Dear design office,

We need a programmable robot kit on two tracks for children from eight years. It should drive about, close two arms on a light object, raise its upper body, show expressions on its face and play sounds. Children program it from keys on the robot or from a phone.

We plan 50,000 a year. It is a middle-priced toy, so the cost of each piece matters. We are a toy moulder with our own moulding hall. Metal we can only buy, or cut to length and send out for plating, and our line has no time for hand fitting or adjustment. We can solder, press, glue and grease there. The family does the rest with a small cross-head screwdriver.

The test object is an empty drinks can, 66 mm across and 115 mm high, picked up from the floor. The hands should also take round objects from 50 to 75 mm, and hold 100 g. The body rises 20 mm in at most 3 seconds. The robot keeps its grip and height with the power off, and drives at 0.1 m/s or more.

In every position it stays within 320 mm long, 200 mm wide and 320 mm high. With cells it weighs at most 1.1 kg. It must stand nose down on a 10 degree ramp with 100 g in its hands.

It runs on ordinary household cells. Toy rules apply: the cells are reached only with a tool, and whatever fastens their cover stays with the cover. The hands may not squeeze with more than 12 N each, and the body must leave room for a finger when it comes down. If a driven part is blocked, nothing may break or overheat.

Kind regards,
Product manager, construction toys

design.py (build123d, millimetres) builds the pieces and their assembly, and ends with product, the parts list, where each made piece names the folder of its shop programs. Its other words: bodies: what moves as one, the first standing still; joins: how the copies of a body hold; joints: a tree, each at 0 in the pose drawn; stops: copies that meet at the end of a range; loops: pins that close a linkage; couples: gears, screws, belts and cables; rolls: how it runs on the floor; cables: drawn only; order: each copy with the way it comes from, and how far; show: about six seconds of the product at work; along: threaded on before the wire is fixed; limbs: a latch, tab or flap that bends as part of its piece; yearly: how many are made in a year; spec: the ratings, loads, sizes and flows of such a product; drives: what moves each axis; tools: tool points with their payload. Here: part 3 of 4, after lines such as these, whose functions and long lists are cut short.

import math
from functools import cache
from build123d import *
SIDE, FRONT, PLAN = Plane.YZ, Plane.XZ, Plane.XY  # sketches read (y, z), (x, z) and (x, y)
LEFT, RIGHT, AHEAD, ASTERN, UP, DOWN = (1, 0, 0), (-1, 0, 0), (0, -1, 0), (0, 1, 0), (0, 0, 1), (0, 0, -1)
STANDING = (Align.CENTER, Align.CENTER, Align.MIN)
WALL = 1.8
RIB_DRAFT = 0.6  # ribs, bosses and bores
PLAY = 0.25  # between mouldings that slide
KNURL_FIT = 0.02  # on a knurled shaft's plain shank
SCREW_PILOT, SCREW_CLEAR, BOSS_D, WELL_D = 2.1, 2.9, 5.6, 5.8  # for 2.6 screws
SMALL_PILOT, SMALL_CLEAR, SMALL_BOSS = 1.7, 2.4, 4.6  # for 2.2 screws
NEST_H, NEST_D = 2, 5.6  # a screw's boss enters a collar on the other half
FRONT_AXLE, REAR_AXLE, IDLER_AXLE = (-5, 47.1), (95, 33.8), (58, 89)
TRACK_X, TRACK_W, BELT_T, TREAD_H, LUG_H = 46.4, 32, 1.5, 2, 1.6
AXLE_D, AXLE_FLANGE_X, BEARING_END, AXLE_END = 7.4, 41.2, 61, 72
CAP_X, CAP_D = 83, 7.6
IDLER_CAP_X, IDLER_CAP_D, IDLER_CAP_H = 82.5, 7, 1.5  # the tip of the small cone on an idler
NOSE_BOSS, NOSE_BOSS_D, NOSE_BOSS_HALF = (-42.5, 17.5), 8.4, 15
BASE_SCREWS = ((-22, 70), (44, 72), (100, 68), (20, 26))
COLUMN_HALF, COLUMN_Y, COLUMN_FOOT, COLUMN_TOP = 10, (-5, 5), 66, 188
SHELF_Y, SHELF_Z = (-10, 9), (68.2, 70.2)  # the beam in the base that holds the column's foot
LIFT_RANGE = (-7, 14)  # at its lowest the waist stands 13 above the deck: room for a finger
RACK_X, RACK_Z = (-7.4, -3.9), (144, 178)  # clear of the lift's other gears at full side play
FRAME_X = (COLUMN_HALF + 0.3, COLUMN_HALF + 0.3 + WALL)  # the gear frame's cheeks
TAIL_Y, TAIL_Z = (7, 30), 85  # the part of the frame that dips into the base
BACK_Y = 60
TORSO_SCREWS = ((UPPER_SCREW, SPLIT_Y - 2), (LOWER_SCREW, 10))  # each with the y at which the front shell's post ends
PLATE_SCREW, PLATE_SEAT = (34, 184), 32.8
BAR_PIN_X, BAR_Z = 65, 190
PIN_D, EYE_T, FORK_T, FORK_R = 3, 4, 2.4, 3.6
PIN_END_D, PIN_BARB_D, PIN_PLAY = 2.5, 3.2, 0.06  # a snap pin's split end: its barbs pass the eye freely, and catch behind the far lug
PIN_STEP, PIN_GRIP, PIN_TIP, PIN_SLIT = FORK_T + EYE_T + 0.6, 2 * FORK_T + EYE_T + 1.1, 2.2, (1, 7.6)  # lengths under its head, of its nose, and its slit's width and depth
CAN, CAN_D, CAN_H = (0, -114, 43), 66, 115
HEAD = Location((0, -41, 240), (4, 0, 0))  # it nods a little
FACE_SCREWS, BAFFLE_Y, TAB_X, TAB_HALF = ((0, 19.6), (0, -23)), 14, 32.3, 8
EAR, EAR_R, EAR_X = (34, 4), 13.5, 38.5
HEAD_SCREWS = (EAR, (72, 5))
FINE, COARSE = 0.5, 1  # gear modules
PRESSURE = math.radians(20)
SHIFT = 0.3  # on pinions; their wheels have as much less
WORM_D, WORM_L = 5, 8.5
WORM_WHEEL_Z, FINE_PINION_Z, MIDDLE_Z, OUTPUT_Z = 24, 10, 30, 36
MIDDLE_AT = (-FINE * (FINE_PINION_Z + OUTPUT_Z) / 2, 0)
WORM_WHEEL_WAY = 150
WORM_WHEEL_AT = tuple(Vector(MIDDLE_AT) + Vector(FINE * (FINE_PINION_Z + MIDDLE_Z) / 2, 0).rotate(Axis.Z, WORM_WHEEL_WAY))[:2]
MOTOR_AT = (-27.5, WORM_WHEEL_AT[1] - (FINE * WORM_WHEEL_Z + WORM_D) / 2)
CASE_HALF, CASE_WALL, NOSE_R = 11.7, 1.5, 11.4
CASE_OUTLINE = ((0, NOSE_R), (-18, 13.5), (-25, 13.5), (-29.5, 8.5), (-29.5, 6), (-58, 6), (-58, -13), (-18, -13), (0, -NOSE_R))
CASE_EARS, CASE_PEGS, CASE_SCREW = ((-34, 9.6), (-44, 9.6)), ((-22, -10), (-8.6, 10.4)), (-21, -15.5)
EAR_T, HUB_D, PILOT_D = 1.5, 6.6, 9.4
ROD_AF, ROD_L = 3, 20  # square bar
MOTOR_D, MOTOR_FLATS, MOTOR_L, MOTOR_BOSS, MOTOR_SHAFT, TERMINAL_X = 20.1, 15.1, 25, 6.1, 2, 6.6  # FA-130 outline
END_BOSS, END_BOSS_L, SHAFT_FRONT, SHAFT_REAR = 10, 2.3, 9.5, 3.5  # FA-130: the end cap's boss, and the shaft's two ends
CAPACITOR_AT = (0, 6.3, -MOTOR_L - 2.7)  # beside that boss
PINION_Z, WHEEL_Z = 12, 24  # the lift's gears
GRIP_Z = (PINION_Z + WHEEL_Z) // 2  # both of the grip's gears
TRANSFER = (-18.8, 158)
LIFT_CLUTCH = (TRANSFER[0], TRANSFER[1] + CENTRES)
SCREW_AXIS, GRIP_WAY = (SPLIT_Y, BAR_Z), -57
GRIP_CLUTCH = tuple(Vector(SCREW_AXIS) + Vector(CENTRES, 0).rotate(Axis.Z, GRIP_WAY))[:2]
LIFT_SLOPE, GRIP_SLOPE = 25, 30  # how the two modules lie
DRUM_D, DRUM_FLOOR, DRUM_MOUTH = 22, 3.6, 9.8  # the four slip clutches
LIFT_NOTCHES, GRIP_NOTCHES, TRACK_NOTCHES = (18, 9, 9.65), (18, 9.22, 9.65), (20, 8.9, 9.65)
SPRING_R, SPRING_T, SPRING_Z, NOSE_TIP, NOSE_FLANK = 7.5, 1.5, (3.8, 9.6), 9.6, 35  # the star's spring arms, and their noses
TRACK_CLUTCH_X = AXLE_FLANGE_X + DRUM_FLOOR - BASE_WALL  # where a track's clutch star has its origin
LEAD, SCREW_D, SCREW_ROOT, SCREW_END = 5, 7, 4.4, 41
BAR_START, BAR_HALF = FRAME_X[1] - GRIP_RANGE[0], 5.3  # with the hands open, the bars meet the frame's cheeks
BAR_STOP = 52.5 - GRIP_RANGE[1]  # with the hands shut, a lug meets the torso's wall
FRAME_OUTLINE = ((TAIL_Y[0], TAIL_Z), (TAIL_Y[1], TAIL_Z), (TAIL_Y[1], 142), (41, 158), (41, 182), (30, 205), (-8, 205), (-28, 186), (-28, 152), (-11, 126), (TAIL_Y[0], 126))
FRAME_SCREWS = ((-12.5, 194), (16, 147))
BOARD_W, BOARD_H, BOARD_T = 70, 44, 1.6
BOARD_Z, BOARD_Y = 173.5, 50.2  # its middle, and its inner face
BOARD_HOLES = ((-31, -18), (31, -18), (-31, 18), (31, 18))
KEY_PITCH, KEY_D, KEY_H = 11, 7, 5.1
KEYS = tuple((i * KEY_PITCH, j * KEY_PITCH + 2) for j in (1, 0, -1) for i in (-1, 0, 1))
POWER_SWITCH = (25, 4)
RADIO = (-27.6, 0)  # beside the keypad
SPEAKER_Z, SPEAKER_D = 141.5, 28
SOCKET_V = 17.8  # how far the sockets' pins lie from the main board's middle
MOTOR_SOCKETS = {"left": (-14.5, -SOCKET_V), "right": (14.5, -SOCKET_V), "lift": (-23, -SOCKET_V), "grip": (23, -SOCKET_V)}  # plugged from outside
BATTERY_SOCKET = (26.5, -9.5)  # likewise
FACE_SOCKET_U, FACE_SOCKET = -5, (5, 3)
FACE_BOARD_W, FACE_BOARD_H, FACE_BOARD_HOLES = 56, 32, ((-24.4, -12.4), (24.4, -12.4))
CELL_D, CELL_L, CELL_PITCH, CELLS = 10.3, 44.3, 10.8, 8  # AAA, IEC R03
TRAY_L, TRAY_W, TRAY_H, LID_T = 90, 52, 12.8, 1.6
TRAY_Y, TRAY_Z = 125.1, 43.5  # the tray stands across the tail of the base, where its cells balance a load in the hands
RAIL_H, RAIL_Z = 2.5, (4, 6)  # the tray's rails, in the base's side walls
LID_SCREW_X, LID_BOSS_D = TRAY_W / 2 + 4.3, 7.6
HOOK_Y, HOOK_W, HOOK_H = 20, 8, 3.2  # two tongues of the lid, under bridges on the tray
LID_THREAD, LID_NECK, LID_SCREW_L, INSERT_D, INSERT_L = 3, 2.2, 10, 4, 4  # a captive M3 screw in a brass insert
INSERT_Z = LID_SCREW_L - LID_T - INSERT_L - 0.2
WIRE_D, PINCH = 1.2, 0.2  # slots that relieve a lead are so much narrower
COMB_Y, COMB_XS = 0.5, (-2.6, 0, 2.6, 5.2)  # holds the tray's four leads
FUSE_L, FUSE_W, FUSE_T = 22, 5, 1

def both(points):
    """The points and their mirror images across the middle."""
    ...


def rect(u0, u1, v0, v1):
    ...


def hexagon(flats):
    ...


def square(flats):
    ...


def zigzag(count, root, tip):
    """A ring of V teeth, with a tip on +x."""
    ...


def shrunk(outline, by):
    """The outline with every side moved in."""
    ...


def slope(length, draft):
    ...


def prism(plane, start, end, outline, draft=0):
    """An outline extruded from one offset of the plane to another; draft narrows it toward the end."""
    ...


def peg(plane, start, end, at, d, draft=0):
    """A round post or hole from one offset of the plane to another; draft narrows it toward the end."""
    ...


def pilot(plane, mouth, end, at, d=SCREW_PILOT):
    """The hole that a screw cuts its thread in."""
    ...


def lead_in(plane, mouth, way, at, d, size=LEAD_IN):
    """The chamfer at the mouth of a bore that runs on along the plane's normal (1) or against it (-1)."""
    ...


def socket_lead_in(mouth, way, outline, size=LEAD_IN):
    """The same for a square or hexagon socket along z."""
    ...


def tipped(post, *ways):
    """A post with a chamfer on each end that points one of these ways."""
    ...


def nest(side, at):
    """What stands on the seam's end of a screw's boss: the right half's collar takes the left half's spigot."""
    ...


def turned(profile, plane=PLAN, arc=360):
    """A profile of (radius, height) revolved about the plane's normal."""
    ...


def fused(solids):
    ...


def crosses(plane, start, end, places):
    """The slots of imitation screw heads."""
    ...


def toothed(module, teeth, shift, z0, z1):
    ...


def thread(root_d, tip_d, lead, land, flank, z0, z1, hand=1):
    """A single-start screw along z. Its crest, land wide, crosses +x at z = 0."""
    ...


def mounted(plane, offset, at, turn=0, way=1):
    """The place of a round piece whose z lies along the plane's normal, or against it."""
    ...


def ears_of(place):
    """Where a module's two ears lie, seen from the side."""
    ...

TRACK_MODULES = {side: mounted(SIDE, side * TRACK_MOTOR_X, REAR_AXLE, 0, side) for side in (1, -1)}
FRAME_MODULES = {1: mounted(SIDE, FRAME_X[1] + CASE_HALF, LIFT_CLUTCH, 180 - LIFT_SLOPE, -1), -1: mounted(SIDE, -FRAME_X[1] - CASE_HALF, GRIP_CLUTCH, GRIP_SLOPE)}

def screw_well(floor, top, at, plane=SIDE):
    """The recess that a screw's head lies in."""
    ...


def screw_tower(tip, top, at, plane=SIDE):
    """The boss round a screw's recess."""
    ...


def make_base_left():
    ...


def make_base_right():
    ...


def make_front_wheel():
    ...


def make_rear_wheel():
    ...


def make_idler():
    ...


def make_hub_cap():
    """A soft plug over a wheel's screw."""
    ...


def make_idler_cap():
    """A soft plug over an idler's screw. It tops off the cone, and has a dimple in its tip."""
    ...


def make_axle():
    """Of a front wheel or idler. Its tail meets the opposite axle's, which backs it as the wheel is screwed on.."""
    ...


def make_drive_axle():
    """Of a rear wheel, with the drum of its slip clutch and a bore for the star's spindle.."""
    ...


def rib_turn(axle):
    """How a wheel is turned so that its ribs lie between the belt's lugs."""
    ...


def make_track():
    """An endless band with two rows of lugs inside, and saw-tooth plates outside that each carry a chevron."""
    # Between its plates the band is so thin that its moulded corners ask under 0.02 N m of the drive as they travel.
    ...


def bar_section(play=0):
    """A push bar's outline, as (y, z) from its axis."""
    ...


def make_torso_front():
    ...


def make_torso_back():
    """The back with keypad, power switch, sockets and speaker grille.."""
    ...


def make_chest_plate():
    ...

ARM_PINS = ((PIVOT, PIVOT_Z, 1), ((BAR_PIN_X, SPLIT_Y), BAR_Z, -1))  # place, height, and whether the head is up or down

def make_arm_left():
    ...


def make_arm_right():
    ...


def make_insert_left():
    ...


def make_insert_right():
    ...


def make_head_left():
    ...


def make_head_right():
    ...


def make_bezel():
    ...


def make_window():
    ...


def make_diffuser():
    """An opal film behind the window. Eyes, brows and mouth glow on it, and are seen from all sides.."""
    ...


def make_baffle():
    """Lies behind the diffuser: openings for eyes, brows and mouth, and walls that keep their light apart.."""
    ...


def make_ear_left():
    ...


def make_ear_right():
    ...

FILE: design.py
def make_can():
    r = CAN_D / 2
    with BuildPart() as can:
        add(turned(((0, 8), (15, 6), (23, 0), (25, 0), (26, 3), (r, 9), (r, CAN_H - 17), (26, CAN_H - 4), (27, CAN_H - 2.5), (27, CAN_H), (25.8, CAN_H), (24.5, CAN_H - 5), (23, CAN_H - 5), (22.5, CAN_H - 3.5), (0, CAN_H - 3.5))))
        fillet([edge for edge in can.edges().filter_by(GeomType.CIRCLE) if edge.radius > r - 0.1], 6)
        with BuildSketch(PLAN.offset(CAN_H - 3.5)):  # ring pull
            with Locations((-4, -3)):
                RectangleRounded(24, 13, 5, rotation=35)
                with Locations((-4, -3)):
                    RectangleRounded(8, 8, 3, rotation=35, mode=Mode.SUBTRACT)
        extrude(amount=1)
        with BuildSketch(PLAN.offset(CAN_H - 3.5)):
            with Locations((12, 6)):
                Ellipse(6.5, 10, rotation=35)
        extrude(amount=-6, mode=Mode.SUBTRACT)
    return can.part


# Motor module: a 130 motor, a worm and three gears in a two-part case

def case_line(inset, z):
    corners = [Vector(*p, z) for p in shrunk(CASE_OUTLINE, inset)]
    nose = Edge.make_three_point_arc(corners[-1], (NOSE_R - inset, 0, z), corners[0])
    return Wire([*(Edge.make_line(a, b) for a, b in zip(corners, corners[1:])), nose])


def case_body(side, inset=0):
    depth = CASE_HALF - inset
    return Solid.make_loft([case_line(inset, 0), case_line(inset + slope(depth, RIB_DRAFT), side * depth)], ruled=True)


def lead_slot(side):
    """A lead is jammed in its end, which relieves the motor's terminal."""
    rear, across, half = CASE_OUTLINE[5][0], MOTOR_AT[1], (WIRE_D - PINCH) / 2
    return prism(PLAN, side * 7.4, 0, rect(rear - 1, rear + 2.5, across - half, across + half), -2)


def case_half(side):
    """The case with the output (1), or its lid (-1)."""
    floor, (front, across) = side * (CASE_HALF - CASE_WALL + 0.3), MOTOR_AT
    rear, (x, y), lug = front - MOTOR_L, CASE_SCREW, 5.6 if side > 0 else -EAR_T
    thrust = {1: (1.8, 3.8, 2.8), -1: (-7.8, -7.3, -7.6)}[side]  # faces that the three gears run against
    with BuildPart() as half:
        add(case_body(side))
        add(prism(PLAN, 0, side * EAR_T, ((-29, 5.5), (-29, 13), (-47, 13), (-50, 5.5))))
        add(prism(PLAN, 0, lug, rect(x - 2.6, x + 2.6, y - 2.6, y + 3.4), RIB_DRAFT))  # for the screw that shuts the case
        add(peg(PLAN, 0, lug, CASE_SCREW, SMALL_PILOT if side > 0 else SMALL_CLEAR, -RIB_DRAFT), mode=Mode.SUBTRACT)
        add(case_body(side, CASE_WALL), mode=Mode.SUBTRACT)
        cradle = (rect(front + 0.1, front + 1.4, -12, 1), rect(rear - 1.4, rear - 0.1, -12, across - END_BOSS / 2), rect(rear - 1.4, rear - 0.1, across + END_BOSS / 2, 5))
        add([prism(PLAN, 0, floor, shrunk(rib, 0.1), -0.5) for rib in cradle])
        add([peg(PLAN, z, floor, at, d, -RIB_DRAFT) for z, at, d in zip(thrust, (WORM_WHEEL_AT, MIDDLE_AT, (0, 0)), (4.4, 4.4, HUB_D + 2.6))])
        add([peg(PLAN, 0, floor, at, 4, -RIB_DRAFT) for at in CASE_PEGS])
        add(peg(SIDE, front, front + 2, (across, 0), MOTOR_BOSS + 0.1), mode=Mode.SUBTRACT)
        add(lead_slot(side), mode=Mode.SUBTRACT)
        add([peg(PLAN, side * 10.1, 0, at, 2, -RIB_DRAFT) for at in (WORM_WHEEL_AT, MIDDLE_AT)], mode=Mode.SUBTRACT)
        add([peg(PLAN, 0, side * EAR_T, at, SCREW_CLEAR) for at in CASE_EARS], mode=Mode.SUBTRACT)
        add([lead_in(PLAN, z, side, at, d, 0.3) for z, at, d in zip(thrust, (WORM_WHEEL_AT, MIDDLE_AT, (0, 0)), (2.1, 2.1, HUB_D + 0.2))], mode=Mode.SUBTRACT)
        if side > 0:
            add(tipped(peg(PLAN, CASE_HALF, CASE_HALF + 1.4, (0, 0), PILOT_D), UP))
            add(peg(PLAN, 0, CASE_HALF + 2, (0, 0), HUB_D + 0.3, RIB_DRAFT / 1.2), mode=Mode.SUBTRACT)
            add([peg(PLAN, start, end, at, 2, draft) for at in CASE_PEGS for start, end, draft in ((0, 2.8, 0), (2.8, 8, 1))], mode=Mode.SUBTRACT)
        else:
            add(peg(PLAN, 0, CASE_WALL - CASE_HALF, (0, 0), HUB_D + 0.05), mode=Mode.SUBTRACT)
            add([tipped(peg(PLAN, 0, 2.4, at, 1.92, 2), UP) for at in CASE_PEGS])
    return half.part


def make_module_case():
    return case_half(1)


def make_module_lid():
    return case_half(-1)


WORM_START = 2  # from the motor's face


def worm_bore():
    """Blind: the worm is pressed on until the shaft's end meets its floor."""
    return peg(PLAN, -1, SHAFT_FRONT - WORM_START, (0, 0), MOTOR_SHAFT - KNURL_FIT).fuse(lead_in(PLAN, 0, 1, (0, 0), MOTOR_SHAFT, 0.3))


def make_worm():
    with BuildPart() as worm:
        add(thread(WORM_D - 2.3 * FINE, WORM_D + 1.8 * FINE, math.pi * FINE, 0.38, 20, 0, WORM_L))
        add(worm_bore(), mode=Mode.SUBTRACT)
    return worm.part


def make_worm_wheel():
    with BuildPart() as gear:
        add(toothed(FINE, WORM_WHEEL_Z, 0, -1.5, 1.5))
        add(toothed(FINE, FINE_PINION_Z, SHIFT, -7.6, -1.5))
        Cylinder(1.07, 20, mode=Mode.SUBTRACT)
        add(lead_in(PLAN, 1.5, -1, (0, 0), 2.14, 0.3), mode=Mode.SUBTRACT)
    return gear.part


def make_middle_gear():
    with BuildPart() as gear:
        add(toothed(FINE, MIDDLE_Z, -SHIFT, -7.1, -3.6))
        add(toothed(FINE, FINE_PINION_Z, SHIFT, -3.6, 3.6))
        add(turned(((2.6, -7.1), (2.7, -5.3), (5.3, -5.3), (5.4, -7.1))), mode=Mode.SUBTRACT)
        Cylinder(1.07, 20, mode=Mode.SUBTRACT)
        add(lead_in(PLAN, 3.6, -1, (0, 0), 2.14, 0.3), mode=Mode.SUBTRACT)
    return gear.part


def make_output_gear():
    with BuildPart() as gear:
        add(toothed(FINE, OUTPUT_Z, -SHIFT, -2.6, 2.6))
        add(turned(((HUB_D / 2 + 1.6, 2.6), (HUB_D / 2 + 1.7, 0), (7, 0), (7.1, 2.6))), mode=Mode.SUBTRACT)
        add([peg(PLAN, 2.6, CASE_HALF + 1.2, (0, 0), HUB_D, 0.5), tipped(peg(PLAN, -2.6, 0.2 + CASE_WALL - CASE_HALF, (0, 0), HUB_D, RIB_DRAFT), DOWN)])
        add([prism(PLAN, CASE_HALF + 1.2, -0.8, square(ROD_AF + 0.28), 0.5), socket_lead_in(CASE_HALF + 1.2, -1, square(ROD_AF + 0.28), 0.3)], mode=Mode.SUBTRACT)
        add(peg(PLAN, -CASE_HALF, -2.4, (0, 0), 3, 1), mode=Mode.SUBTRACT)
    return gear.part


def make_drive_rod():
    with BuildPart() as rod:
        with BuildSketch():
            Rectangle(ROD_AF, ROD_AF)
        extrude(amount=ROD_L)
    return rod.part


def meshing(turn, teeth, way, mate_teeth):
    """How a gear's mate is turned; way points from the gear to its mate."""
    return way + 180 + 180 / mate_teeth + (way - turn) * teeth / mate_teeth


def module_places(place, turn=0):
    """The places of a module's parts, with its output turned so far."""
    middle = meshing(turn, OUTPUT_Z, 180, FINE_PINION_Z)
    wheel = meshing(middle, MIDDLE_Z, WORM_WHEEL_WAY, FINE_PINION_Z)
    reach = WORM_WHEEL_AT[0] - MOTOR_AT[0] - WORM_START
    spin = 90 - 360 * reach / (math.pi * FINE) - WORM_WHEEL_Z * (wheel - 270) - 180
    motor = place * Pos(*MOTOR_AT) * Rot(0, 90, 0)
    return {"case": place, "motor": motor, "worm": motor * Pos(0, 0, WORM_START) * Rot(0, 0, spin % 360),
            "wheel": place * Pos(*WORM_WHEEL_AT) * Rot(0, 0, wheel % 360), "middle": place * Pos(*MIDDLE_AT) * Rot(0, 0, middle % 360), "output": place * Rot(0, 0, turn)}



def rack_line():
    """The y of the rack's pitch line."""
    return TRANSFER[0] + COARSE * (PINION_Z / 2 + SHIFT)


def make_column():
    """A channel, open astern, with the rack on its front and two flanges at its foot."""
    (front, back), pitch, line = COLUMN_Y, math.pi * COARSE, rack_line()
    lean, tooth = slope(back - front, RIB_DRAFT), []
    for k in range(math.ceil((RACK_Z[0] + 1.6 - TRANSFER[1]) / pitch), math.floor((RACK_Z[1] - TRANSFER[1]) / pitch) + 1):
        for depth, side in ((1.15, -1), (-0.9, -1), (-0.9, 1), (1.15, 1)):
            tooth.append((line + depth * COARSE, TRANSFER[1] + k * pitch + side * (pitch / 4 - 0.06 + depth * COARSE * math.tan(PRESSURE))))
    with BuildPart() as column:
        add(prism(FRONT, -back, -front, rect(-COLUMN_HALF, COLUMN_HALF, COLUMN_FOOT, COLUMN_TOP), RIB_DRAFT))
        for low, high in ((COLUMN_FOOT, SHELF_Z[0] - 0.05), (SHELF_Z[1] + 0.05, SHELF_Z[1] + 2.2)):
            add(prism(FRONT, -back, 2 - front, rect(-COLUMN_HALF - 2.5, COLUMN_HALF + 2.5, low, high), RIB_DRAFT))
        add(prism(FRONT, -back, -front - 2, rect(2 - COLUMN_HALF, COLUMN_HALF - 2, COLUMN_FOOT + 2, COLUMN_TOP - 2), RIB_DRAFT), mode=Mode.SUBTRACT)
        add([prism(FRONT, -front - 1, 0.5 - back, rect(lean - COLUMN_HALF + 1, COLUMN_HALF - lean - 1, z, z + 1.3), RIB_DRAFT) for z in (100, 126, 152)])
        blade = prism(FRONT, -front - 1, 1 - line, rect(RACK_X[0] - 0.05, RACK_X[1] + 0.05, RACK_Z[0] - 0.05, RACK_Z[1] + 2), RIB_DRAFT)
        add(blade & prism(SIDE, -10, 0, ((front + 1, RACK_Z[0] - 1), (tooth[0][0], RACK_Z[0] - 1), *tooth, (tooth[0][0], RACK_Z[1] + 3), (front + 1, RACK_Z[1] + 3))))
    return column.part


STOP_Z = (RACK_Z[0] - LIFT_RANGE[1], COLUMN_TOP - LIFT_RANGE[0])  # ribs that the rack's foot and the column's top meet
SPINDLE_D, SPINDLE_L, JOURNAL_D = 4, 9, 5


def frame_wells():
    return [screw_well(2, FRAME_X[1] + 1, at) for at in FRAME_SCREWS]


def cheek_bores(side):
    """For a module's nose, the transfer gear and a grip screw."""
    return ((LIFT_CLUTCH if side > 0 else GRIP_CLUTCH, PILOT_D + 0.15), (TRANSFER, JOURNAL_D + 0.15), (SCREW_AXIS, SCREW_D + PLAY))


def frame_half(side):
    """A cheek of the gear frame, drawn as the left one. It carries a module and slides on the column."""
    inner, outer = FRAME_X
    other = GRIP_CLUTCH if side > 0 else LIFT_CLUTCH
    front, back = COLUMN_Y[0] - PLAY, COLUMN_Y[1] + PLAY
    ears = ears_of(FRAME_MODULES[side])
    with BuildPart() as half:
        add(prism(SIDE, inner, outer, FRAME_OUTLINE))
        add([prism(SIDE, inner, inner - 2.4, rect(*ys, 126, STOP_Z[1] + 1)) for ys in ((front - 2, front), (back, back + 2))])  # guides
        walls = (rect(TAIL_Y[0], TAIL_Y[0] + WALL, TAIL_Z, 134), rect(TAIL_Y[1] - WALL, TAIL_Y[1], TAIL_Z, 136),
                 rect(-10.5, front, STOP_Z[0] - 3.7, STOP_Z[0] + 0.05), rect(front - 2, back + 2, STOP_Z[1] - 0.05, STOP_Z[1] + 1.9))
        add([prism(SIDE, inner, 0, wall, RIB_DRAFT) for wall in walls])
        add(peg(SIDE, 3.3, inner, other, SPINDLE_D + 2.8, -RIB_DRAFT))
        add([peg(SIDE, outer + CASE_HALF - EAR_T, outer, at, BOSS_D - 0.2, -RIB_DRAFT) for at in ears])
        for (x, z), y in TORSO_SCREWS:  # lugs that the torso's screws clamp
            add(prism(SIDE, outer, x + 3, rect(y - 0.06, y + 2.06, z - 3.9, z + 3.9), 0.5))
            add(peg(FRONT, 1 - y, -y - 3, (x, z), SCREW_CLEAR), mode=Mode.SUBTRACT)
            add(prism(SIDE, x, x + 4, rect(y - 1, y + 3, z - SCREW_CLEAR / 2, z + SCREW_CLEAR / 2), -1), mode=Mode.SUBTRACT)
        if side > 0:
            add([tipped(peg(SIDE, 0, inner, at, NEST_D - 0.04, -RIB_DRAFT), RIGHT) for at in FRAME_SCREWS])
            add([pilot(SIDE, 0, inner - 0.5, at) for at in FRAME_SCREWS], mode=Mode.SUBTRACT)
        else:
            add([screw_tower(0, inner, at) for at in FRAME_SCREWS] + [nest(side, at) for at in FRAME_SCREWS])
            add(frame_wells() + [peg(SIDE, 0, 3, at, SCREW_CLEAR) for at in FRAME_SCREWS], mode=Mode.SUBTRACT)
        add([peg(SIDE, inner, outer, at, d) for at, d in cheek_bores(side)], mode=Mode.SUBTRACT)
        add([lead_in(SIDE, *mouth, at, d, 0.3) for mouth, (at, d) in zip(((outer, -1), (inner, 1), (inner, 1)), cheek_bores(side))], mode=Mode.SUBTRACT)
        add([peg(SIDE, 3.3, inner, other, SPINDLE_D + 0.15, RIB_DRAFT), lead_in(SIDE, 3.3, 1, other, SPINDLE_D + 0.15)], mode=Mode.SUBTRACT)
        add([pilot(SIDE, outer + CASE_HALF - EAR_T, outer, at) for at in ears], mode=Mode.SUBTRACT)
    return half.part


def make_frame_left():
    return frame_half(1)


def make_frame_right():
    with BuildPart() as half:
        add(frame_half(-1).mirror(SIDE))
    return half.part


def drum_room(notches, inner, outer):
    """The inside of a clutch's drum: V notches, and a cone that presses the star's noses in."""
    return prism(PLAN, DRUM_FLOOR, DRUM_MOUTH + 0.2, zigzag(notches, inner, outer), -RIB_DRAFT).fuse(lead_in(PLAN, DRUM_MOUTH, -1, (0, 0), 2 * inner, 0.9))


def clutch_gear(teeth, shift, notches):
    """A gear on a drum with V notches inside; z = 0 is the frame's middle."""
    with BuildPart() as gear:
        add(toothed(COARSE, teeth, shift, -3.1, 2))
        add(peg(PLAN, 2, DRUM_MOUTH, (0, 0), DRUM_D, RIB_DRAFT))
        add(drum_room(*notches), mode=Mode.SUBTRACT)
        add([peg(PLAN, -3.1, DRUM_FLOOR, (0, 0), SPINDLE_D + 0.2, -RIB_DRAFT), lead_in(PLAN, DRUM_FLOOR, -1, (0, 0), SPINDLE_D + 0.34)], mode=Mode.SUBTRACT)
        if teeth > PINION_Z:
            add(turned(((3.8, -3.1), (3.9, 2), (6.1, 2), (6.2, -3.1))), mode=Mode.SUBTRACT)
    return gear.part


def make_lift_clutch_gear():
    return clutch_gear(PINION_Z, SHIFT, LIFT_NOTCHES)


def make_grip_clutch_gear():
    return clutch_gear(GRIP_Z, 0, GRIP_NOTCHES)


def make_clutch_star():
    """Two spring arms, one leading and one trailing, so that it ratchets alike both ways; a spindle with a socket for the rod."""
    low, high = SPRING_Z
    inner, outer, lean = SPRING_R - SPRING_T / 2, SPRING_R + SPRING_T / 2, slope(high - low, RIB_DRAFT)
    shoulder = NOSE_TIP - slope(1, NOSE_FLANK)
    with BuildPart() as part:
        add(turned(((inner, low), (outer, low), (outer - lean, high), (inner + lean, high)), arc=180))
        with PolarLocations(0, 2):
            add(prism(PLAN, low, high, ((inner - 0.2, -1), (shoulder, -1), (NOSE_TIP, 0), (shoulder, 1), (inner - 0.2, 1)), RIB_DRAFT))
        add(prism(PLAN, low, high, rect(-1.4, 1.4, 2, SPRING_R), RIB_DRAFT))
        add(peg(PLAN, low, FRAME_X[0] + 0.2, (0, 0), 7, RIB_DRAFT))
        add(tipped(peg(PLAN, low, -SPINDLE_L, (0, 0), SPINDLE_D + 0.12, RIB_DRAFT), DOWN))
        add([prism(PLAN, FRAME_X[0] + 0.2, 4, square(ROD_AF + 0.22), RIB_DRAFT), socket_lead_in(FRAME_X[0] + 0.2, -1, square(ROD_AF + 0.22))], mode=Mode.SUBTRACT)
        add(peg(PLAN, -SPINDLE_L, 2.5, (0, 0), 1.9, RIB_DRAFT), mode=Mode.SUBTRACT)
    return part.part


def make_transfer_gear():
    inner, outer = FRAME_X
    with BuildPart() as gear:
        add(toothed(COARSE, WHEEL_Z, -SHIFT, -2.8, 1.2))
        add(turned(((4.6, 1.2), (4.7, -0.8), (8.6, -0.8), (8.7, 1.2))), mode=Mode.SUBTRACT)
        add(toothed(COARSE, PINION_Z, SHIFT, -7.7, -2.8))
        add([peg(PLAN, 1.2, inner - 0.2, (0, 0), 7, RIB_DRAFT), peg(PLAN, -7.7, 0.2 - inner, (0, 0), 7), tipped(peg(PLAN, 0.1 - outer, outer - 0.1, (0, 0), JOURNAL_D), UP, DOWN)])
        add([peg(PLAN, -2.8, way * outer, (0, 0), 2.7, -0.5) for way in (1, -1)], mode=Mode.SUBTRACT)
    return gear.part


KEY_AF, COLLAR_Z0 = 3.8, 8.3  # the hexagon between the screws and their gear; where their collars begin


def make_screw_gear():
    with BuildPart() as gear:
        add(toothed(COARSE, GRIP_Z, 0, -1.4, 2.6))
        add(turned(((4.2, 2.6), (4.3, 0.6), (6.1, 0.6), (6.2, 2.6))), mode=Mode.SUBTRACT)
        add([peg(PLAN, 0, way * (COLLAR_Z0 - 0.1), (0, 0), 7.6, RIB_DRAFT) for way in (1, -1)])
        add([prism(PLAN, 0, way * COLLAR_Z0, hexagon(KEY_AF + 0.08), -0.5) for way in (1, -1)], mode=Mode.SUBTRACT)
        add([socket_lead_in(way * (COLLAR_Z0 - 0.1), -way, hexagon(KEY_AF + 0.22)) for way in (1, -1)], mode=Mode.SUBTRACT)
    return gear.part


def grip_screw(hand):
    """Hexagon, thrust collar, journal and thread, along z from the frame's middle."""
    inner, outer = FRAME_X
    with BuildPart() as screw:
        add(thread(SCREW_ROOT, SCREW_D - 0.1, LEAD, 1.5, 30, outer + 0.4, SCREW_END, hand))
        add([peg(PLAN, COLLAR_Z0, inner - 0.2, (0, 0), SCREW_D + 2), peg(PLAN, inner - 0.2, outer + 0.4, (0, 0), SCREW_D)])
        add(tipped(prism(PLAN, 0.2, COLLAR_Z0, hexagon(KEY_AF)), DOWN))
        add([prism(FRONT, 0, way * 5, rect(-1, 1, COLLAR_Z0 + 0.9, outer - 0.5), -1) for way in (1, -1)], mode=Mode.SUBTRACT)  # cores out the journal
    return screw.part


def make_right_hand_screw():
    return grip_screw(1)


def make_left_hand_screw():
    return grip_screw(-1)


NUT_START, NUT_END, STRAP_END, BAR_END = 19, 29, 35, 60.4


def bar_reach(z0, z1, way):
    """A stretch of a bar, with draft on its ends, open upward (1) or downward (-1)."""
    return prism(FRONT, way * 4, -way * 8, rect(-6, 6, z0, z1), -1)


def push_bar(side):
    """A channel with a half nut, a strap that keeps it on the screw, and a slotted eye. z runs outward, y is up."""
    room = SCREW_D / 2 + PLAY

    def channel(z0, z1, way):
        return peg(PLAN, 0, 70, (0, 0), 2 * room).fuse(prism(PLAN, 0, 70, both(((room, 0), (room + 0.15, way * 8))))) & bar_reach(z0, z1, way)

    with BuildPart() as bar:
        add(prism(PLAN, BAR_START, BAR_END, bar_section()))
        add(fused([prism(FRONT, 0, way * 6, rect(-6, 6, BAR_START, BAR_END), 1) for way in (1, -1)]), mode=Mode.INTERSECT)
        add([channel(BAR_START - 1, NUT_END, -1), channel(NUT_END, STRAP_END, 1), channel(STRAP_END, BAR_END - 2, -1)], mode=Mode.SUBTRACT)
        with BuildSketch(FRONT) as eye:
            with Locations((0, BAR_PIN_X - 1)):
                RectangleRounded(2 * BAR_HALF - 1, 9.4, 2.5)
            with Locations((0, BAR_PIN_X)):
                SlotCenterToCenter(2.6, PIN_D + 0.2, mode=Mode.SUBTRACT)
        extrude(eye.sketch, amount=EYE_T / 2, both=True, taper=1)
        add(nut_teeth(side))
        add([prism(FRONT, 0, way * 2.4, rect(-side * (BAR_HALF - 0.8), -side * (BAR_HALF + 2.2), BAR_STOP - 2.4, BAR_STOP), 1) for way in (1, -1)])  # stop lug
    return bar.part


def nut_teeth(side):
    """The helical ribs in the roof of a bar's channel."""
    groove = thread(SCREW_ROOT + 0.5, SCREW_D + 0.6, LEAD, 1.5, 30, NUT_START - 1, NUT_END + 1, side)
    return prism(PLAN, NUT_START + 0.2, NUT_END - 0.2, both(((1.4, 1.6), (3.9, 2.2), (2.2, 3.9)))).cut(groove).solids()


def make_push_bar_left():
    return push_bar(1)


def make_push_bar_right():
    return push_bar(-1)



CELL_YS = tuple((k - (CELLS - 1) / 2) * CELL_PITCH for k in range(CELLS))
CELL_WAYS = (1, -1, 1, -1, -1, 1, -1, 1)  # where each plus pole points: two banks of four in series
CELL_Z, CONTACT_X = TRAY_H - 1.5 - CELL_D / 2 - 0.25, TRAY_W / 2 - 1.7
BRIDGES = ((1, 1), (1, 5), (-1, 0), (-1, 2), (-1, 4), (-1, 6))  # the side, and the first of the two cells
TERMINALS = {"plus": (0, 7), "minus": (3, 4)}


def tray_room(inset=1.5):
    return prism(PLAN, 0, TRAY_H - inset, rect(inset - TRAY_W / 2, TRAY_W / 2 - inset, inset - TRAY_L / 2, TRAY_L / 2 - inset), RIB_DRAFT)


def hook_rooms():
    """Under each bridge: the room for a tongue of the lid."""
    return [prism(PLAN, -LID_T - 0.2, TRAY_H, rect(-TRAY_W / 2 - HOOK_H - 1, 0.1 - TRAY_W / 2, y - HOOK_W / 2 - 0.2, y + HOOK_W / 2 + 0.2), -RIB_DRAFT) for y in (HOOK_Y, -HOOK_Y)]


def make_battery_tray():
    """Eight AAA cells stand side by side in it. Its rim lies on z = 0, and +x is up."""
    slot, edge, screw = (WIRE_D - PINCH) / 2, TRAY_W / 2, (LID_SCREW_X, 0)
    with BuildPart() as tray:
        add(tray_room(0))
        add(prism(PLAN, *RAIL_Z, rect(-edge - RAIL_H, edge + RAIL_H, 0.2 - TRAY_L / 2, TRAY_L / 2 - 0.2)))
        add([peg(PLAN, RAIL_Z[0], end, screw, LID_BOSS_D, RIB_DRAFT) for end in (0, LID_SCREW_L)])
        add([prism(PLAN, RAIL_Z[0], end, rect(edge - 1, LID_SCREW_X, -1, 1), RIB_DRAFT) for end in (0, LID_SCREW_L)])
        for y in (HOOK_Y, -HOOK_Y):  # bridges
            add(prism(PLAN, RAIL_Z[0], -LID_T - 1.8, rect(-edge - RAIL_H, -edge - 0.2, y - HOOK_W / 2 - 1.9, y + HOOK_W / 2 + 1.9), RIB_DRAFT))
            add(prism(PLAN, RAIL_Z[0], 0, rect(-edge - 1, 1 - edge, y - HOOK_W / 2 - 1.8, y + HOOK_W / 2 + 1.8), RIB_DRAFT))
        add([tray_room(), *hook_rooms()], mode=Mode.SUBTRACT)
        add([prism(PLAN, TRAY_H - 1, 8, rect(-18, 18, y + CELL_PITCH / 2 - 0.55, y + CELL_PITCH / 2 + 0.55), RIB_DRAFT) for y in CELL_YS[:-1]])
        add(prism(PLAN, TRAY_H, TRAY_H + 3, rect(COMB_XS[0] - 2.4, COMB_XS[-1] + 2.4, COMB_Y - 0.7, COMB_Y + 0.7), RIB_DRAFT))
        add([prism(PLAN, TRAY_H + 1, TRAY_H + 3, rect(x - slot, x + slot, COMB_Y - 1, COMB_Y + 1), -2) for x in COMB_XS], mode=Mode.SUBTRACT)
        add([peg(PLAN, INSERT_Z, 0, screw, INSERT_D + 0.4, -RIB_DRAFT), peg(PLAN, INSERT_Z, LID_SCREW_L - 0.9, screw, INSERT_D + 0.02, RIB_DRAFT)], mode=Mode.SUBTRACT)
        add([prism(PLAN, TRAY_H - 2, TRAY_H, rect(side * (CONTACT_X - 1), side * CONTACT_X, y - 1.5, y + 1.5)) for y in CELL_YS for side in (1, -1)], mode=Mode.SUBTRACT)
    return tray.part


def make_battery_lid():
    """Hooked in below and screwed above. The screw is wound through a hole under its thread's size, and then stays on the lid."""
    with BuildPart() as lid:
        with BuildSketch():
            RectangleRounded(TRAY_W, TRAY_L, 2)
            with Locations((LID_SCREW_X - 2, 0)):
                SlotCenterToCenter(4, LID_BOSS_D)
            with Locations((-TRAY_W / 2, HOOK_Y), (-TRAY_W / 2, -HOOK_Y)):
                RectangleRounded(2 * RAIL_H, HOOK_W, 1)
            with Locations((LID_SCREW_X, 0)):
                Circle(LID_NECK / 2 + 0.15, mode=Mode.SUBTRACT)
        extrude(amount=-LID_T)
        add([prism(PLAN, 0, 0.5, rect(x - 0.7, x + 0.7, 2 - TRAY_L / 2, TRAY_L / 2 - 2)) for x in (-12, 12)])  # ribs that keep the cells in
    return lid.part


def contact(*poles):
    """A bought contact: a plate with a barbed tab over each cell, and a pip for a plus pole or a spring (6 long when free) for a minus pole."""
    ys = [(k - (len(poles) - 1) / 2) * CELL_PITCH for k in range(len(poles))]
    with BuildPart() as part:
        add(prism(SIDE, -0.4, 0, rect(ys[0] - 4, ys[-1] + 4, -4, TRAY_H - 1.5 - CELL_Z)))
        for y, pole in zip(ys, poles):
            add(prism(PLAN, TRAY_H - 1.5 - CELL_Z, TRAY_H + 2.5 - CELL_Z, rect(-1.02, 0.02, y - 1.52, y + 1.52)))
            reach = 0.9 if pole > 0 else 2 * CONTACT_X - CELL_L - 0.9
            add(turned(((0, -0.3), (2, -0.3), (1.4, -reach), (0, -reach)) if pole > 0 else ((2.8, -0.3), (3.4, -0.3), (2.2, -reach), (1.6, -reach)), Plane((0, y, 0), ASTERN, LEFT)))
    return part.part


def bridge_place(side, first):
    """Where the contact stands that joins two neighbouring cells."""
    return Pos(side * CONTACT_X, CELL_YS[first] + CELL_PITCH / 2, CELL_Z) * Rot(0, 0, 90 - 90 * side)


def make_cell():
    with BuildPart() as cell:
        Cylinder(CELL_D / 2, CELL_L - 1.2, align=STANDING)
        chamfer(cell.edges().filter_by(GeomType.CIRCLE), 0.4)
        Cylinder(1.85, CELL_L, align=STANDING)
    return cell.part


def make_keypad():
    """A silicone mat with nine keys, standing on two rails over the board's switches; z = 0 is the board's face."""
    top = BACK_Y - WALL - BOARD_Y - BOARD_T
    half, middle = 1.5 * KEY_PITCH + 2.5, KEYS[4][1]
    with BuildPart() as mat:
        add(prism(PLAN, KEY_H + 0.1, top, rect(-half, half, middle - half + 3, middle + half - 3)))
        add([prism(PLAN, KEY_H + 0.1, 0, rect(side * (half - 2), side * half, middle - half + 3, middle + half - 3), 1) for side in (1, -1)])
        add([turned(((0, top), (KEY_D / 2, top), (KEY_D / 2 - 0.1, top + 3), (KEY_D / 2 - 0.8, top + 3.6), (0, top + 3.8)), Plane((*at, 0))) for at in KEYS])
    return mat.part


def make_main_board():
    with BuildPart() as board:
        with BuildSketch():
            RectangleRounded(BOARD_W, BOARD_H, 2)
            with Locations(*BOARD_HOLES):
                Circle(SMALL_CLEAR / 2, mode=Mode.SUBTRACT)
            with Locations(*((POWER_SWITCH[0], POWER_SWITCH[1] + along) for along in SWITCH_PINS)):
                Circle(0.8, mode=Mode.SUBTRACT)
        extrude(amount=BOARD_T)
    return board.part


def make_face_board():
    with BuildPart() as board:
        with BuildSketch():
            RectangleRounded(FACE_BOARD_W, FACE_BOARD_H, 2)
            with Locations(*FACE_BOARD_HOLES):
                Circle(SMALL_CLEAR / 2, mode=Mode.SUBTRACT)
        extrude(amount=BOARD_T)
    return board.part


# Bought parts

SWITCH_PINS, SWITCH_TRAVEL = (-4.7, 0, 4.7), 4


def tapping_screw(d, length):
    head, high = 1.9 * d, 0.83 * d
    with BuildPart() as screw:
        add(turned(((0, -length), (0.1 * d, -length), (d / 2, 0.8 * d - length), (d / 2, 0), (head / 2, 0), (head / 2, 0.55 * high), (head / 3, high), (0, high))))
        add(Pos(0, 0, high) * crosses(PLAN, -0.4 * high, 0, [(0, 0)])[0], mode=Mode.SUBTRACT)
    return screw.part


def make_lid_screw():
    """A pan head screw with a neck as long as the lid is thick and the thread is long."""
    thread, neck = LID_THREAD / 2, INSERT_L - LID_SCREW_L
    with BuildPart() as screw:
        add(turned(((0, -LID_SCREW_L), (thread - 0.3, -LID_SCREW_L), (thread, 0.3 - LID_SCREW_L), (thread, neck), (LID_NECK / 2, neck), (LID_NECK / 2, 0), (2.8, 0), (2.8, 1.4), (1.9, 2.4), (0, 2.4))))
        add(crosses(PLAN, 1.2, 2.4, [(0, 0)]), mode=Mode.SUBTRACT)
    return screw.part


def make_lid_insert():
    with BuildPart() as insert:
        add(turned(rect(LID_THREAD / 2, INSERT_D / 2, -INSERT_L, 0)))
    return insert.part


def make_gear_pin():
    with BuildPart() as pin:
        Cylinder(1, 20, align=STANDING)
        chamfer(pin.edges().filter_by(GeomType.CIRCLE), 0.2)
    return pin.part


def knurl(d, z0, z1):
    return prism(PLAN, z0, z1, zigzag(12, d / 2 - 0.06, d / 2 + 0.035))


def make_arm_pin():
    """A stepped, split pin that a thumb pushes through fork and eye."""
    r, neck, barb, end = PIN_D / 2, PIN_END_D / 2, PIN_BARB_D / 2, -PIN_GRIP - PIN_TIP
    width, depth = PIN_SLIT
    with BuildPart() as pin:
        add(turned(((0, end), (neck - 0.1, end), (neck, -PIN_GRIP - 1), (neck, -PIN_STEP), (r, 0.3 - PIN_STEP), (r, 0), (2.6, 0), (2.5, 0.8), (1.6, 1.5), (0, 1.5))))
        add(turned(((0, end), (neck - 0.1, end), (barb, -PIN_GRIP - 0.4), (barb, -PIN_GRIP), (0, -PIN_GRIP))) & prism(PLAN, end, 0, rect(-3, 3, -0.8, 0.8)))
        add(prism(PLAN, end - 1, end + depth, rect(-width / 2, width / 2, -3, 3)), mode=Mode.SUBTRACT)
    return pin.part


def make_motor():
    with BuildPart() as motor:
        for less, top, length in ((0, 0, MOTOR_L - 5), (1, 5 - MOTOR_L, 5)):  # can and end cap
            with BuildSketch(PLAN.offset(top)):
                Circle((MOTOR_D - less) / 2)
                Rectangle(MOTOR_D, MOTOR_FLATS - less, mode=Mode.INTERSECT)
            extrude(amount=-length)
        add([peg(PLAN, 0, 1.6, (0, 0), MOTOR_BOSS), peg(PLAN, -MOTOR_L, -MOTOR_L - END_BOSS_L, (0, 0), END_BOSS), peg(PLAN, -MOTOR_L, -MOTOR_L - SHAFT_REAR, (0, 0), MOTOR_SHAFT)])
        add(peg(PLAN, -2.6, 2, (0, 0), MOTOR_SHAFT + 0.04), mode=Mode.SUBTRACT)
        with Locations((-TERMINAL_X, 0, -MOTOR_L - 1.5), (TERMINAL_X, 0, -MOTOR_L - 1.5)):
            Box(0.4, 2, 3)  # terminals
    return motor.part


def make_motor_shaft():
    with BuildPart() as shaft:
        add(peg(PLAN, -2.5, SHAFT_FRONT, (0, 0), MOTOR_SHAFT))
        chamfer(shaft.edges().group_by(Axis.Z)[-1], 0.2)
        add(knurl(MOTOR_SHAFT, 3, 8))
    return shaft.part


def make_capacitor():
    """Its leads are bent down to a motor's terminals."""
    with BuildPart() as part:
        add([peg(SIDE, -1.9, 1.9, (0, 0), 2.2), peg(SIDE, -TERMINAL_X - 0.3, TERMINAL_X + 0.3, (0, 0), 0.5)])
        add([peg(FRONT, 0, CAPACITOR_AT[1] - 1, (x, 0), 0.4) for x in (TERMINAL_X, -TERMINAL_X)])
    return part.part

def make_strap_fuse():
    with BuildPart() as strap:
        add(prism(PLAN, 0, 0.3, rect(-FUSE_L, 0, -2, 2)))
        add(prism(PLAN, 0, FUSE_T, rect(5 - FUSE_L, -5, -FUSE_W / 2, FUSE_W / 2)))
    return strap.part


def make_speaker():
    r = SPEAKER_D / 2
    with BuildPart() as speaker:
        add(turned(((0, -5), (6.75, -5), (6.75, -3.1), (11.4, -3.1), (11.7, -1.1), (r, -1.1), (r, 0), (r - 2, 0), (r - 2, -0.5), (9.5, -0.4), (4.8, -1.8), (0, -0.8))))
        add(prism(PLAN, -3.1, -3.9, rect(-2.6, 2.6, -10.7, -7.1)))  # terminals
    return speaker.part


def make_switch():
    with BuildPart() as body:
        add(prism(PLAN, 0, 8, rect(-3.45, 3.45, -6.35, 6.35)))
        add(prism(PLAN, 7, 8, rect(-1.6, 1.6, -4.1, 4.1)), mode=Mode.SUBTRACT)
        add([prism(PLAN, -3.2, 0, rect(-0.2, 0.2, y - 0.6, y + 0.6)) for y in SWITCH_PINS])
    return body.part


def make_switch_lever():
    with BuildPart() as lever:
        add(prism(PLAN, 7.05, 12, rect(-1.5, 1.5, -2 - SWITCH_TRAVEL / 2, 2 - SWITCH_TRAVEL / 2)))
    return lever.part


def make_radio():
    """A small board with a screening can; its antenna is the bare end."""
    with BuildPart() as radio:
        add(prism(PLAN, 0, 0.8, rect(-6.6, 6.6, -8.3, 8.3)))
        add(prism(PLAN, 0.8, 2.4, rect(-6.1, 6.1, -7.8, 3)))
    return radio.part


SIDE_ENTRY, TOP_ENTRY = 7.6, 6  # a socket's length


def socket(ways, length):
    """JST PH: the pins' row on x, the mouth toward -y, with the keyway on top."""
    with BuildPart() as part:
        add(prism(PLAN, 0, 4.8, rect(-ways - 0.95, ways + 0.95, -6.25, length - 6.25)))
        add([prism(PLAN, 0.6, 4, rect(-ways - 0.3, ways + 0.3, -6.25, -1.4)), prism(PLAN, 4, 4.8, rect(-0.8, 0.8, -6.25, -1.4))], mode=Mode.SUBTRACT)
    return part.part


def plug(ways):
    with BuildPart() as part:
        add([prism(PLAN, 0.6, 4, rect(-ways - 0.3, ways + 0.3, -6.25, -1.4)), prism(PLAN, 4, 4.7, rect(-0.7, 0.7, -6.25, -1.6))])
        add(prism(PLAN, 0.2, 4.7, rect(-ways - 0.9, ways + 0.9, -8.2, -6.25)))
    return part.part


# Where things stand

TRAY = Location(Plane((0, TRAY_Y, TRAY_Z), UP, AHEAD))
BOARD = Location(Plane((0, BOARD_Y, BOARD_Z), (-1, 0, 0), ASTERN))
BOARD_FACE, BOARD_BACK = BOARD * Pos(0, 0, BOARD_T), BOARD * Rot(0, 180, 0)
FACE_BOARD = HEAD * Location(FRONT.offset(-BAFFLE_Y - BOARD_T))
STANDING_SOCKET = Pos(0, -2.9, TOP_ENTRY - 6.25) * Rot(-90, 0, 0)
SOCKET_PLACES = {name: BOARD_FACE * Pos(*at) * STANDING_SOCKET for name, at in MOTOR_SOCKETS.items()}
BATTERY_PLACE, SPEAKER_SOCKET = BOARD_FACE * Pos(*BATTERY_SOCKET) * STANDING_SOCKET, BOARD_BACK * Pos(0, -SOCKET_V)
FACE_SOCKETS = (BOARD_BACK * Pos(-FACE_SOCKET_U, SOCKET_V) * Rot(0, 0, 180), FACE_BOARD * Pos(*FACE_SOCKET) * Rot(0, 180, 0))
SPEAKER = mounted(FRONT, WALL + 1 - BACK_Y, (0, SPEAKER_Z), 0, -1) * Rot(0, 0, 180)

TRANSFER_TURN = 180 / PINION_Z
LIFT_TURN = meshing(TRANSFER_TURN, WHEEL_Z, 90, PINION_Z)
GRIP_TURN = meshing(0, GRIP_Z, GRIP_WAY, GRIP_Z)
CLUTCHES = (mounted(SIDE, 0, LIFT_CLUTCH, LIFT_TURN), mounted(SIDE, 0, GRIP_CLUTCH, GRIP_TURN, -1))
GRIP_SCREWS = {side: mounted(SIDE, 0, SCREW_AXIS) * Rot(0, 90 - 90 * side, 0) for side in (1, -1)}
WHEEL_TURNS = {axle: rib_turn(axle) for axle in (REAR_AXLE, FRONT_AXLE, IDLER_AXLE)}
TRACK_CLUTCHES = [mounted(SIDE, side * TRACK_CLUTCH_X, REAR_AXLE, WHEEL_TURNS[REAR_AXLE], -side) for side in (1, -1)]
HUBS = [(side, axle) for axle in WHEEL_TURNS for side in (1, -1)]
MODULES = (module_places(TRACK_MODULES[1], WHEEL_TURNS[REAR_AXLE]), module_places(TRACK_MODULES[-1], -WHEEL_TURNS[REAR_AXLE]),
           module_places(FRAME_MODULES[1], 180 - LIFT_SLOPE - LIFT_TURN), module_places(FRAME_MODULES[-1], GRIP_TURN - GRIP_SLOPE))


def on_hub(x, side, axle):
    return mounted(SIDE, side * x, axle, WHEEL_TURNS[axle], side)


if __name__ == "__main__":
    screw, long_screw, small_screw = tapping_screw(2.6, 8), tapping_screw(2.6, 10), tapping_screw(2.2, 6.5)
    front_wheel, rear_wheel, idler, axle, hub_cap, track = make_front_wheel(), make_rear_wheel(), make_idler(), make_axle(), make_hub_cap(), make_track()
    case, lid, motor, shaft, worm = make_module_case(), make_module_lid(), make_motor(), make_motor_shaft(), make_worm()
    worm_wheel, middle_gear, output_gear, rod, gear_pin = make_worm_wheel(), make_middle_gear(), make_output_gear(), make_drive_rod(), make_gear_pin()
    clutch_star, arm_pin, idler_cap, cell, capacitor = make_clutch_star(), make_arm_pin(), make_idler_cap(), make_cell(), make_capacitor()
    bridges, ends = {way: contact(-way, way) for way in (1, -1)}, {pole: contact(pole) for pole in (1, -1)}
    drive_axle, motor_socket, motor_plug, face_socket, face_plug = make_drive_axle(), socket(2, TOP_ENTRY), plug(2), socket(4, SIDE_ENTRY), plug(4)
    bridge_ways = [CELL_WAYS[first + (side > 0)] * side for side, first in BRIDGES]

    assembly = Compound(children=[
        Location() * make_base_left(),  # Base left-1
        Location() * make_base_right(),  # Base right-1
        *[mounted(SIDE, -2, at, 0, -1) * screw for at in (*BASE_SCREWS, NOSE_BOSS)],  # Base screw
        Location() * make_column(),  # Column-1
        *[on_hub(AXLE_FLANGE_X, *hub) * drive_axle for hub in HUBS[:2]],  # Drive axle
        *[on_hub(AXLE_FLANGE_X, *hub) * axle for hub in HUBS[2:]],  # Axle
        *[on_hub(TRACK_X, *hub) * rear_wheel for hub in HUBS[:2]],  # Rear wheel
        *[on_hub(TRACK_X, *hub) * front_wheel for hub in HUBS[2:4]],  # Front wheel
        *[on_hub(TRACK_X, *hub) * idler for hub in HUBS[4:]],  # Idler
        *[on_hub(AXLE_END + 1.6, *hub) * screw for hub in HUBS],  # Wheel screw
        *[on_hub(CAP_X, *hub) * hub_cap for hub in HUBS[:4]],  # Hub cap
        *[on_hub(IDLER_CAP_X, *hub) * idler_cap for hub in HUBS[4:]],  # Idler cap
        *[mounted(SIDE, x, (0, 0)) * track for x in (TRACK_X, -TRACK_X - TRACK_W)],  # Track
        TRAY * make_battery_tray(),  # Battery tray-1
        TRAY * make_battery_lid(),  # Battery lid-1
        TRAY * mounted(PLAN, -LID_T, (LID_SCREW_X, 0), 0, -1) * make_lid_screw(),  # Lid screw-1
        TRAY * mounted(PLAN, INSERT_Z, (LID_SCREW_X, 0), 0, -1) * make_lid_insert(),  # Lid insert-1
        *[TRAY * bridge_place(*at) * bridges[1] for at, way in zip(BRIDGES, bridge_ways) if way > 0],  # Right bridge contact
        *[TRAY * bridge_place(*at) * bridges[-1] for at, way in zip(BRIDGES, bridge_ways) if way < 0],  # Left bridge contact
        *[TRAY * Pos(CONTACT_X, CELL_YS[k], CELL_Z) * ends[1] for k in TERMINALS["plus"]],  # Plus contact
        *[TRAY * Pos(CONTACT_X, CELL_YS[k], CELL_Z) * ends[-1] for k in TERMINALS["minus"]],  # Minus contact
        *[TRAY * Pos(CONTACT_X - 1.02, CELL_YS[k], TRAY_H) * make_strap_fuse() for k in TERMINALS["minus"]],  # Strap fuse
        *[TRAY * mounted(SIDE, way * (CONTACT_X - 0.9 - CELL_L), (y, CELL_Z), 0, way) * cell for y, way in zip(CELL_YS, CELL_WAYS)],  # Cell
        *[module["case"] * case for module in MODULES],  # Module case
        *[module["case"] * lid for module in MODULES],  # Module lid
        *[module["motor"] * motor for module in MODULES],  # Motor
        *[module["motor"] * shaft for module in MODULES],  # Motor shaft
        *[module["motor"] * Pos(*CAPACITOR_AT) * capacitor for module in MODULES],  # Capacitor
        *[module["worm"] * worm for module in MODULES],  # Worm
        *[module["wheel"] * worm_wheel for module in MODULES],  # Worm wheel
        *[module["middle"] * middle_gear for module in MODULES],  # Middle gear
        *[module["output"] * output_gear for module in MODULES],  # Output gear
        *[module["output"] * Pos(0, 0, -0.5) * rod for module in MODULES],  # Drive rod
        *[module["case"] * Pos(*at, -10) * gear_pin for module in MODULES for at in (WORM_WHEEL_AT, MIDDLE_AT)],  # Gear pin
        *[module["case"] * mounted(PLAN, -EAR_T, at, 0, -1) * long_screw for module in MODULES for at in CASE_EARS],  # Module screw
        *[module["case"] * mounted(PLAN, -EAR_T, CASE_SCREW, 0, -1) * small_screw for module in MODULES],  # Case screw
        Location() * make_frame_left(),  # Frame left-1
        Location() * make_frame_right(),  # Frame right-1
        *[mounted(SIDE, -2, at, 0, -1) * screw for at in FRAME_SCREWS],  # Frame screw
        CLUTCHES[0] * make_lift_clutch_gear(),  # Lift clutch gear-1
        CLUTCHES[1] * make_grip_clutch_gear(),  # Grip clutch gear-1
        *[place * clutch_star for place in (*TRACK_CLUTCHES, *CLUTCHES)],  # Clutch star
        mounted(SIDE, 0, TRANSFER, TRANSFER_TURN) * make_transfer_gear(),  # Transfer gear-1
        GRIP_SCREWS[1] * make_screw_gear(),  # Screw gear-1
        GRIP_SCREWS[1] * make_right_hand_screw(),  # Right-hand screw-1
        GRIP_SCREWS[-1] * make_left_hand_screw(),  # Left-hand screw-1
        GRIP_SCREWS[1] * make_push_bar_left(),  # Push bar left-1
        GRIP_SCREWS[-1] * make_push_bar_right(),  # Push bar right-1
        Location() * make_torso_front(),  # Torso front-1
        Location() * make_torso_back(),  # Torso back-1
        *[mounted(FRONT, -end - 4, at, 0, -1) * long_screw for place, end in TORSO_SCREWS for at in both((place,))],  # Torso screw
        Location() * make_chest_plate(),  # Chest plate-1
        *[mounted(FRONT, PLATE_SEAT - 1.5, at, 0, -1) * small_screw for at in both((PLATE_SCREW,))],  # Plate screw
        BOARD * make_main_board(),  # Main board-1
        *[BOARD * mounted(PLAN, 0, at, 0, -1) * small_screw for at in BOARD_HOLES],  # Board screw
        BOARD_FACE * make_keypad(),  # Keypad-1
        BOARD_FACE * Pos(*POWER_SWITCH) * make_switch(),  # Power switch-1
        BOARD_FACE * Pos(*POWER_SWITCH) * make_switch_lever(),  # Switch lever-1
        BOARD_FACE * Pos(*RADIO) * make_radio(),  # Radio-1
        *[place * motor_socket for place in SOCKET_PLACES.values()],  # Motor socket
        *[place * motor_plug for place in SOCKET_PLACES.values()],  # Motor plug
        BATTERY_PLACE * socket(4, TOP_ENTRY),  # Battery socket-1
        BATTERY_PLACE * plug(4),  # Battery plug-1
        SPEAKER_SOCKET * socket(2, SIDE_ENTRY),  # Socket-1
        SPEAKER_SOCKET * plug(2),  # Plug-1
        *[place * face_socket for place in FACE_SOCKETS],  # Face socket
        *[place * face_plug for place in FACE_SOCKETS],  # Face plug
        SPEAKER * make_speaker(),  # Speaker-1
        Location() * make_arm_left(),  # Arm left-1
        Location() * make_arm_right(),  # Arm right-1
        Location() * make_insert_left(),  # Insert left-1
        Location() * make_insert_right(),  # Insert right-1
        *[mounted(PLAN, z + way * (EYE_T / 2 + FORK_T + 0.45), (side * x, y), 0, way) * arm_pin for side in (1, -1) for (x, y), z, way in ARM_PINS],  # Arm pin
        HEAD * make_head_left(),  # Head left-1
        HEAD * make_head_right(),  # Head right-1
        *[HEAD * mounted(SIDE, -2, at, 0, -1) * screw for at in HEAD_SCREWS],  # Head screw
        HEAD * make_bezel(),  # Bezel-1
        HEAD * make_window(),  # Window-1
        HEAD * make_diffuser(),  # Diffuser-1
        HEAD * make_baffle(),  # Baffle-1
        FACE_BOARD * make_face_board(),  # Face board-1
        *[HEAD * mounted(FRONT, -BAFFLE_Y, at, 0, -1) * small_screw for at in FACE_SCREWS],  # Face screw
        *[FACE_BOARD * mounted(PLAN, 0, at, 0, -1) * small_screw for at in FACE_BOARD_HOLES],  # Face screw
        HEAD * mounted(SIDE, EAR_X, EAR) * make_ear_left(),  # Ear left-1
        HEAD * mounted(SIDE, -EAR_X, EAR) * make_ear_right(),  # Ear right-1
        Location(CAN) * make_can(),  # Can-1
    ])


WHITE, SLATE, ORANGE, GREY, NAVY = "#f1f0f2 plastic", "#33454f plastic", "#e2571e plastic", "#a3a39d plastic", "#3a3d5c plastic"
NATURAL, RED, SMOKE, ACETAL = "#ece9df plastic", "#c0201e plastic", "#34373d plastic", "acetal (POM)"
MADE = {
    ("ABS", WHITE): ("Base left", "Base right", "Chest plate", "Head left", "Head right", "Bezel"),
    ("ABS", SLATE): ("Torso front", "Torso back", "Arm left", "Arm right", "Push bar left", "Push bar right"),
    ("ABS", GREY): ("Front wheel", "Rear wheel", "Idler"),
    ("ABS", NAVY): ("Column", "Frame left", "Frame right"),
    ("TPU", ORANGE): ("Ear left", "Ear right"),
    ("TPU", GREY): ("Hub cap", "Idler cap"),
    ("ABS", RED): ("Battery tray", "Battery lid"),
    ("ABS", SMOKE): ("Module case", "Module lid", "Baffle"),
    ("TPE", "#e2571e rubber"): ("Track", "Insert left", "Insert right"),
    ("silicone", "#e2571e rubber"): ("Keypad",),
    ("PC", "#101014 tinted plastic"): ("Window",),
    ("PET", "white plastic"): ("Diffuser",),
    (ACETAL, RED): ("Axle",),
    (ACETAL, SLATE): ("Arm pin",),
    ("PA6", RED): ("Drive axle",),
    (ACETAL, NATURAL): ("Worm", "Middle gear", "Clutch star", "Transfer gear", "Screw gear", "Right-hand screw", "Left-hand screw"),
    ("PA6", NATURAL): ("Worm wheel", "Output gear", "Lift clutch gear", "Grip clutch gear"),
    ("mild steel S235", "zinc steel"): ("Drive rod",),
    ("FR4", "green"): ("Main board", "Face board"),
}
MOTOR = {"bought": "small brushed DC motor 130, 6 V, 12500 rpm, knurled shaft", "material": "steel", "finish": "zinc steel"}
SWITCH = "power slide switch for boards, one pole, 3 A, body 12.7 x 6.9, 4 mm travel"
CONTACT = {"material": "spring steel, nickel plated", "finish": "nickel", "flexible": True}
CONNECTOR = {"material": "PA6", "finish": "white plastic", "grams": 0.2}
BOUGHT = {
    **{name: {"bought": "TAPPING 2.6x8"} for name in ("Base screw", "Wheel screw", "Frame screw", "Head screw")},
    **{name: {"bought": "TAPPING 2.6x10"} for name in ("Torso screw", "Module screw")},
    **{name: {"bought": "TAPPING 2.2x6.5"} for name in ("Board screw", "Face screw", "Plate screw", "Case screw")},
    "Lid screw": {"bought": "captive pan head screw M3 x 10, cross recess, neck 2.2 x 6", "material": "mild steel", "finish": "zinc steel", "grams": 0.7,
                  "threads": [{"male": True, "d": LID_THREAD, "pitch": 0.5, "from": [0, 0, INSERT_L - LID_SCREW_L], "to": [0, 0, -LID_SCREW_L]}]},
    "Lid insert": {"bought": "INSERT M3x4"},
    "Gear pin": {"bought": "ISO2338 2x20"},
    "Cell": {"bought": "CELL AAA", "grams": 11.5},
    "Strap fuse": {"bought": "resettable strap fuse for cells, 1.2 A hold, 2.7 A trip, 22 x 5", "material": "nickel", "finish": "nickel", "grams": 0.3},
    "Capacitor": {"bought": "ceramic capacitor 100 nF 50 V, axial", "material": "ceramic", "finish": "#d8b040 plastic", "grams": 0.1},
    "Motor": {**MOTOR, "grams": 16.6},
    "Motor shaft": {**MOTOR, "grams": 0.27},
    "Speaker": {"bought": "toy speaker, 28 mm, 8 ohm, 0.5 W", "material": "zinc steel", "finish": "green plastic", "grams": 5.5},
    "Power switch": {"bought": SWITCH, "material": "zinc steel", "finish": "zinc steel", "grams": 1.54},
    "Switch lever": {"bought": SWITCH, "material": "pom", "finish": "black plastic", "grams": 0.3},
    "Radio": {"bought": "Bluetooth Low Energy module with antenna, 13.2 x 16.6 x 2.4", "material": "FR4", "finish": "zinc steel", "grams": 1},
    "Right bridge contact": {"bought": "AAA battery contact, dual, spring on the right", **CONTACT, "grams": 0.8},
    "Left bridge contact": {"bought": "AAA battery contact, dual, spring on the left", **CONTACT, "grams": 0.8},
    "Plus contact": {"bought": "AAA battery contact, pip, solder tab", **CONTACT, "grams": 0.3},
    "Minus contact": {"bought": "AAA battery contact, coil spring, solder tab", **CONTACT, "grams": 0.4},
    **{name: {"bought": "JST PH connector pair, 2 ways, side entry, 2 A", **CONNECTOR} for name in ("Socket", "Plug")},
    **{name: {"bought": "JST PH connector pair, 2 ways, top entry, 2 A", **CONNECTOR} for name in ("Motor socket", "Motor plug")},
    **{name: {"bought": "JST PH connector pair, 4 ways, top entry, 2 A a pin", **CONNECTOR} for name in ("Battery socket", "Battery plug")},
    **{name: {"bought": "JST PH connector pair, 4 ways, side entry, 2 A", **CONNECTOR} for name in ("Face socket", "Face plug")},
    "Can": {"bought": "drinks can 330 ml, empty", "material": "aluminium", "finish": "#f08a1c paint", "grams": 15, "prop": True},
}
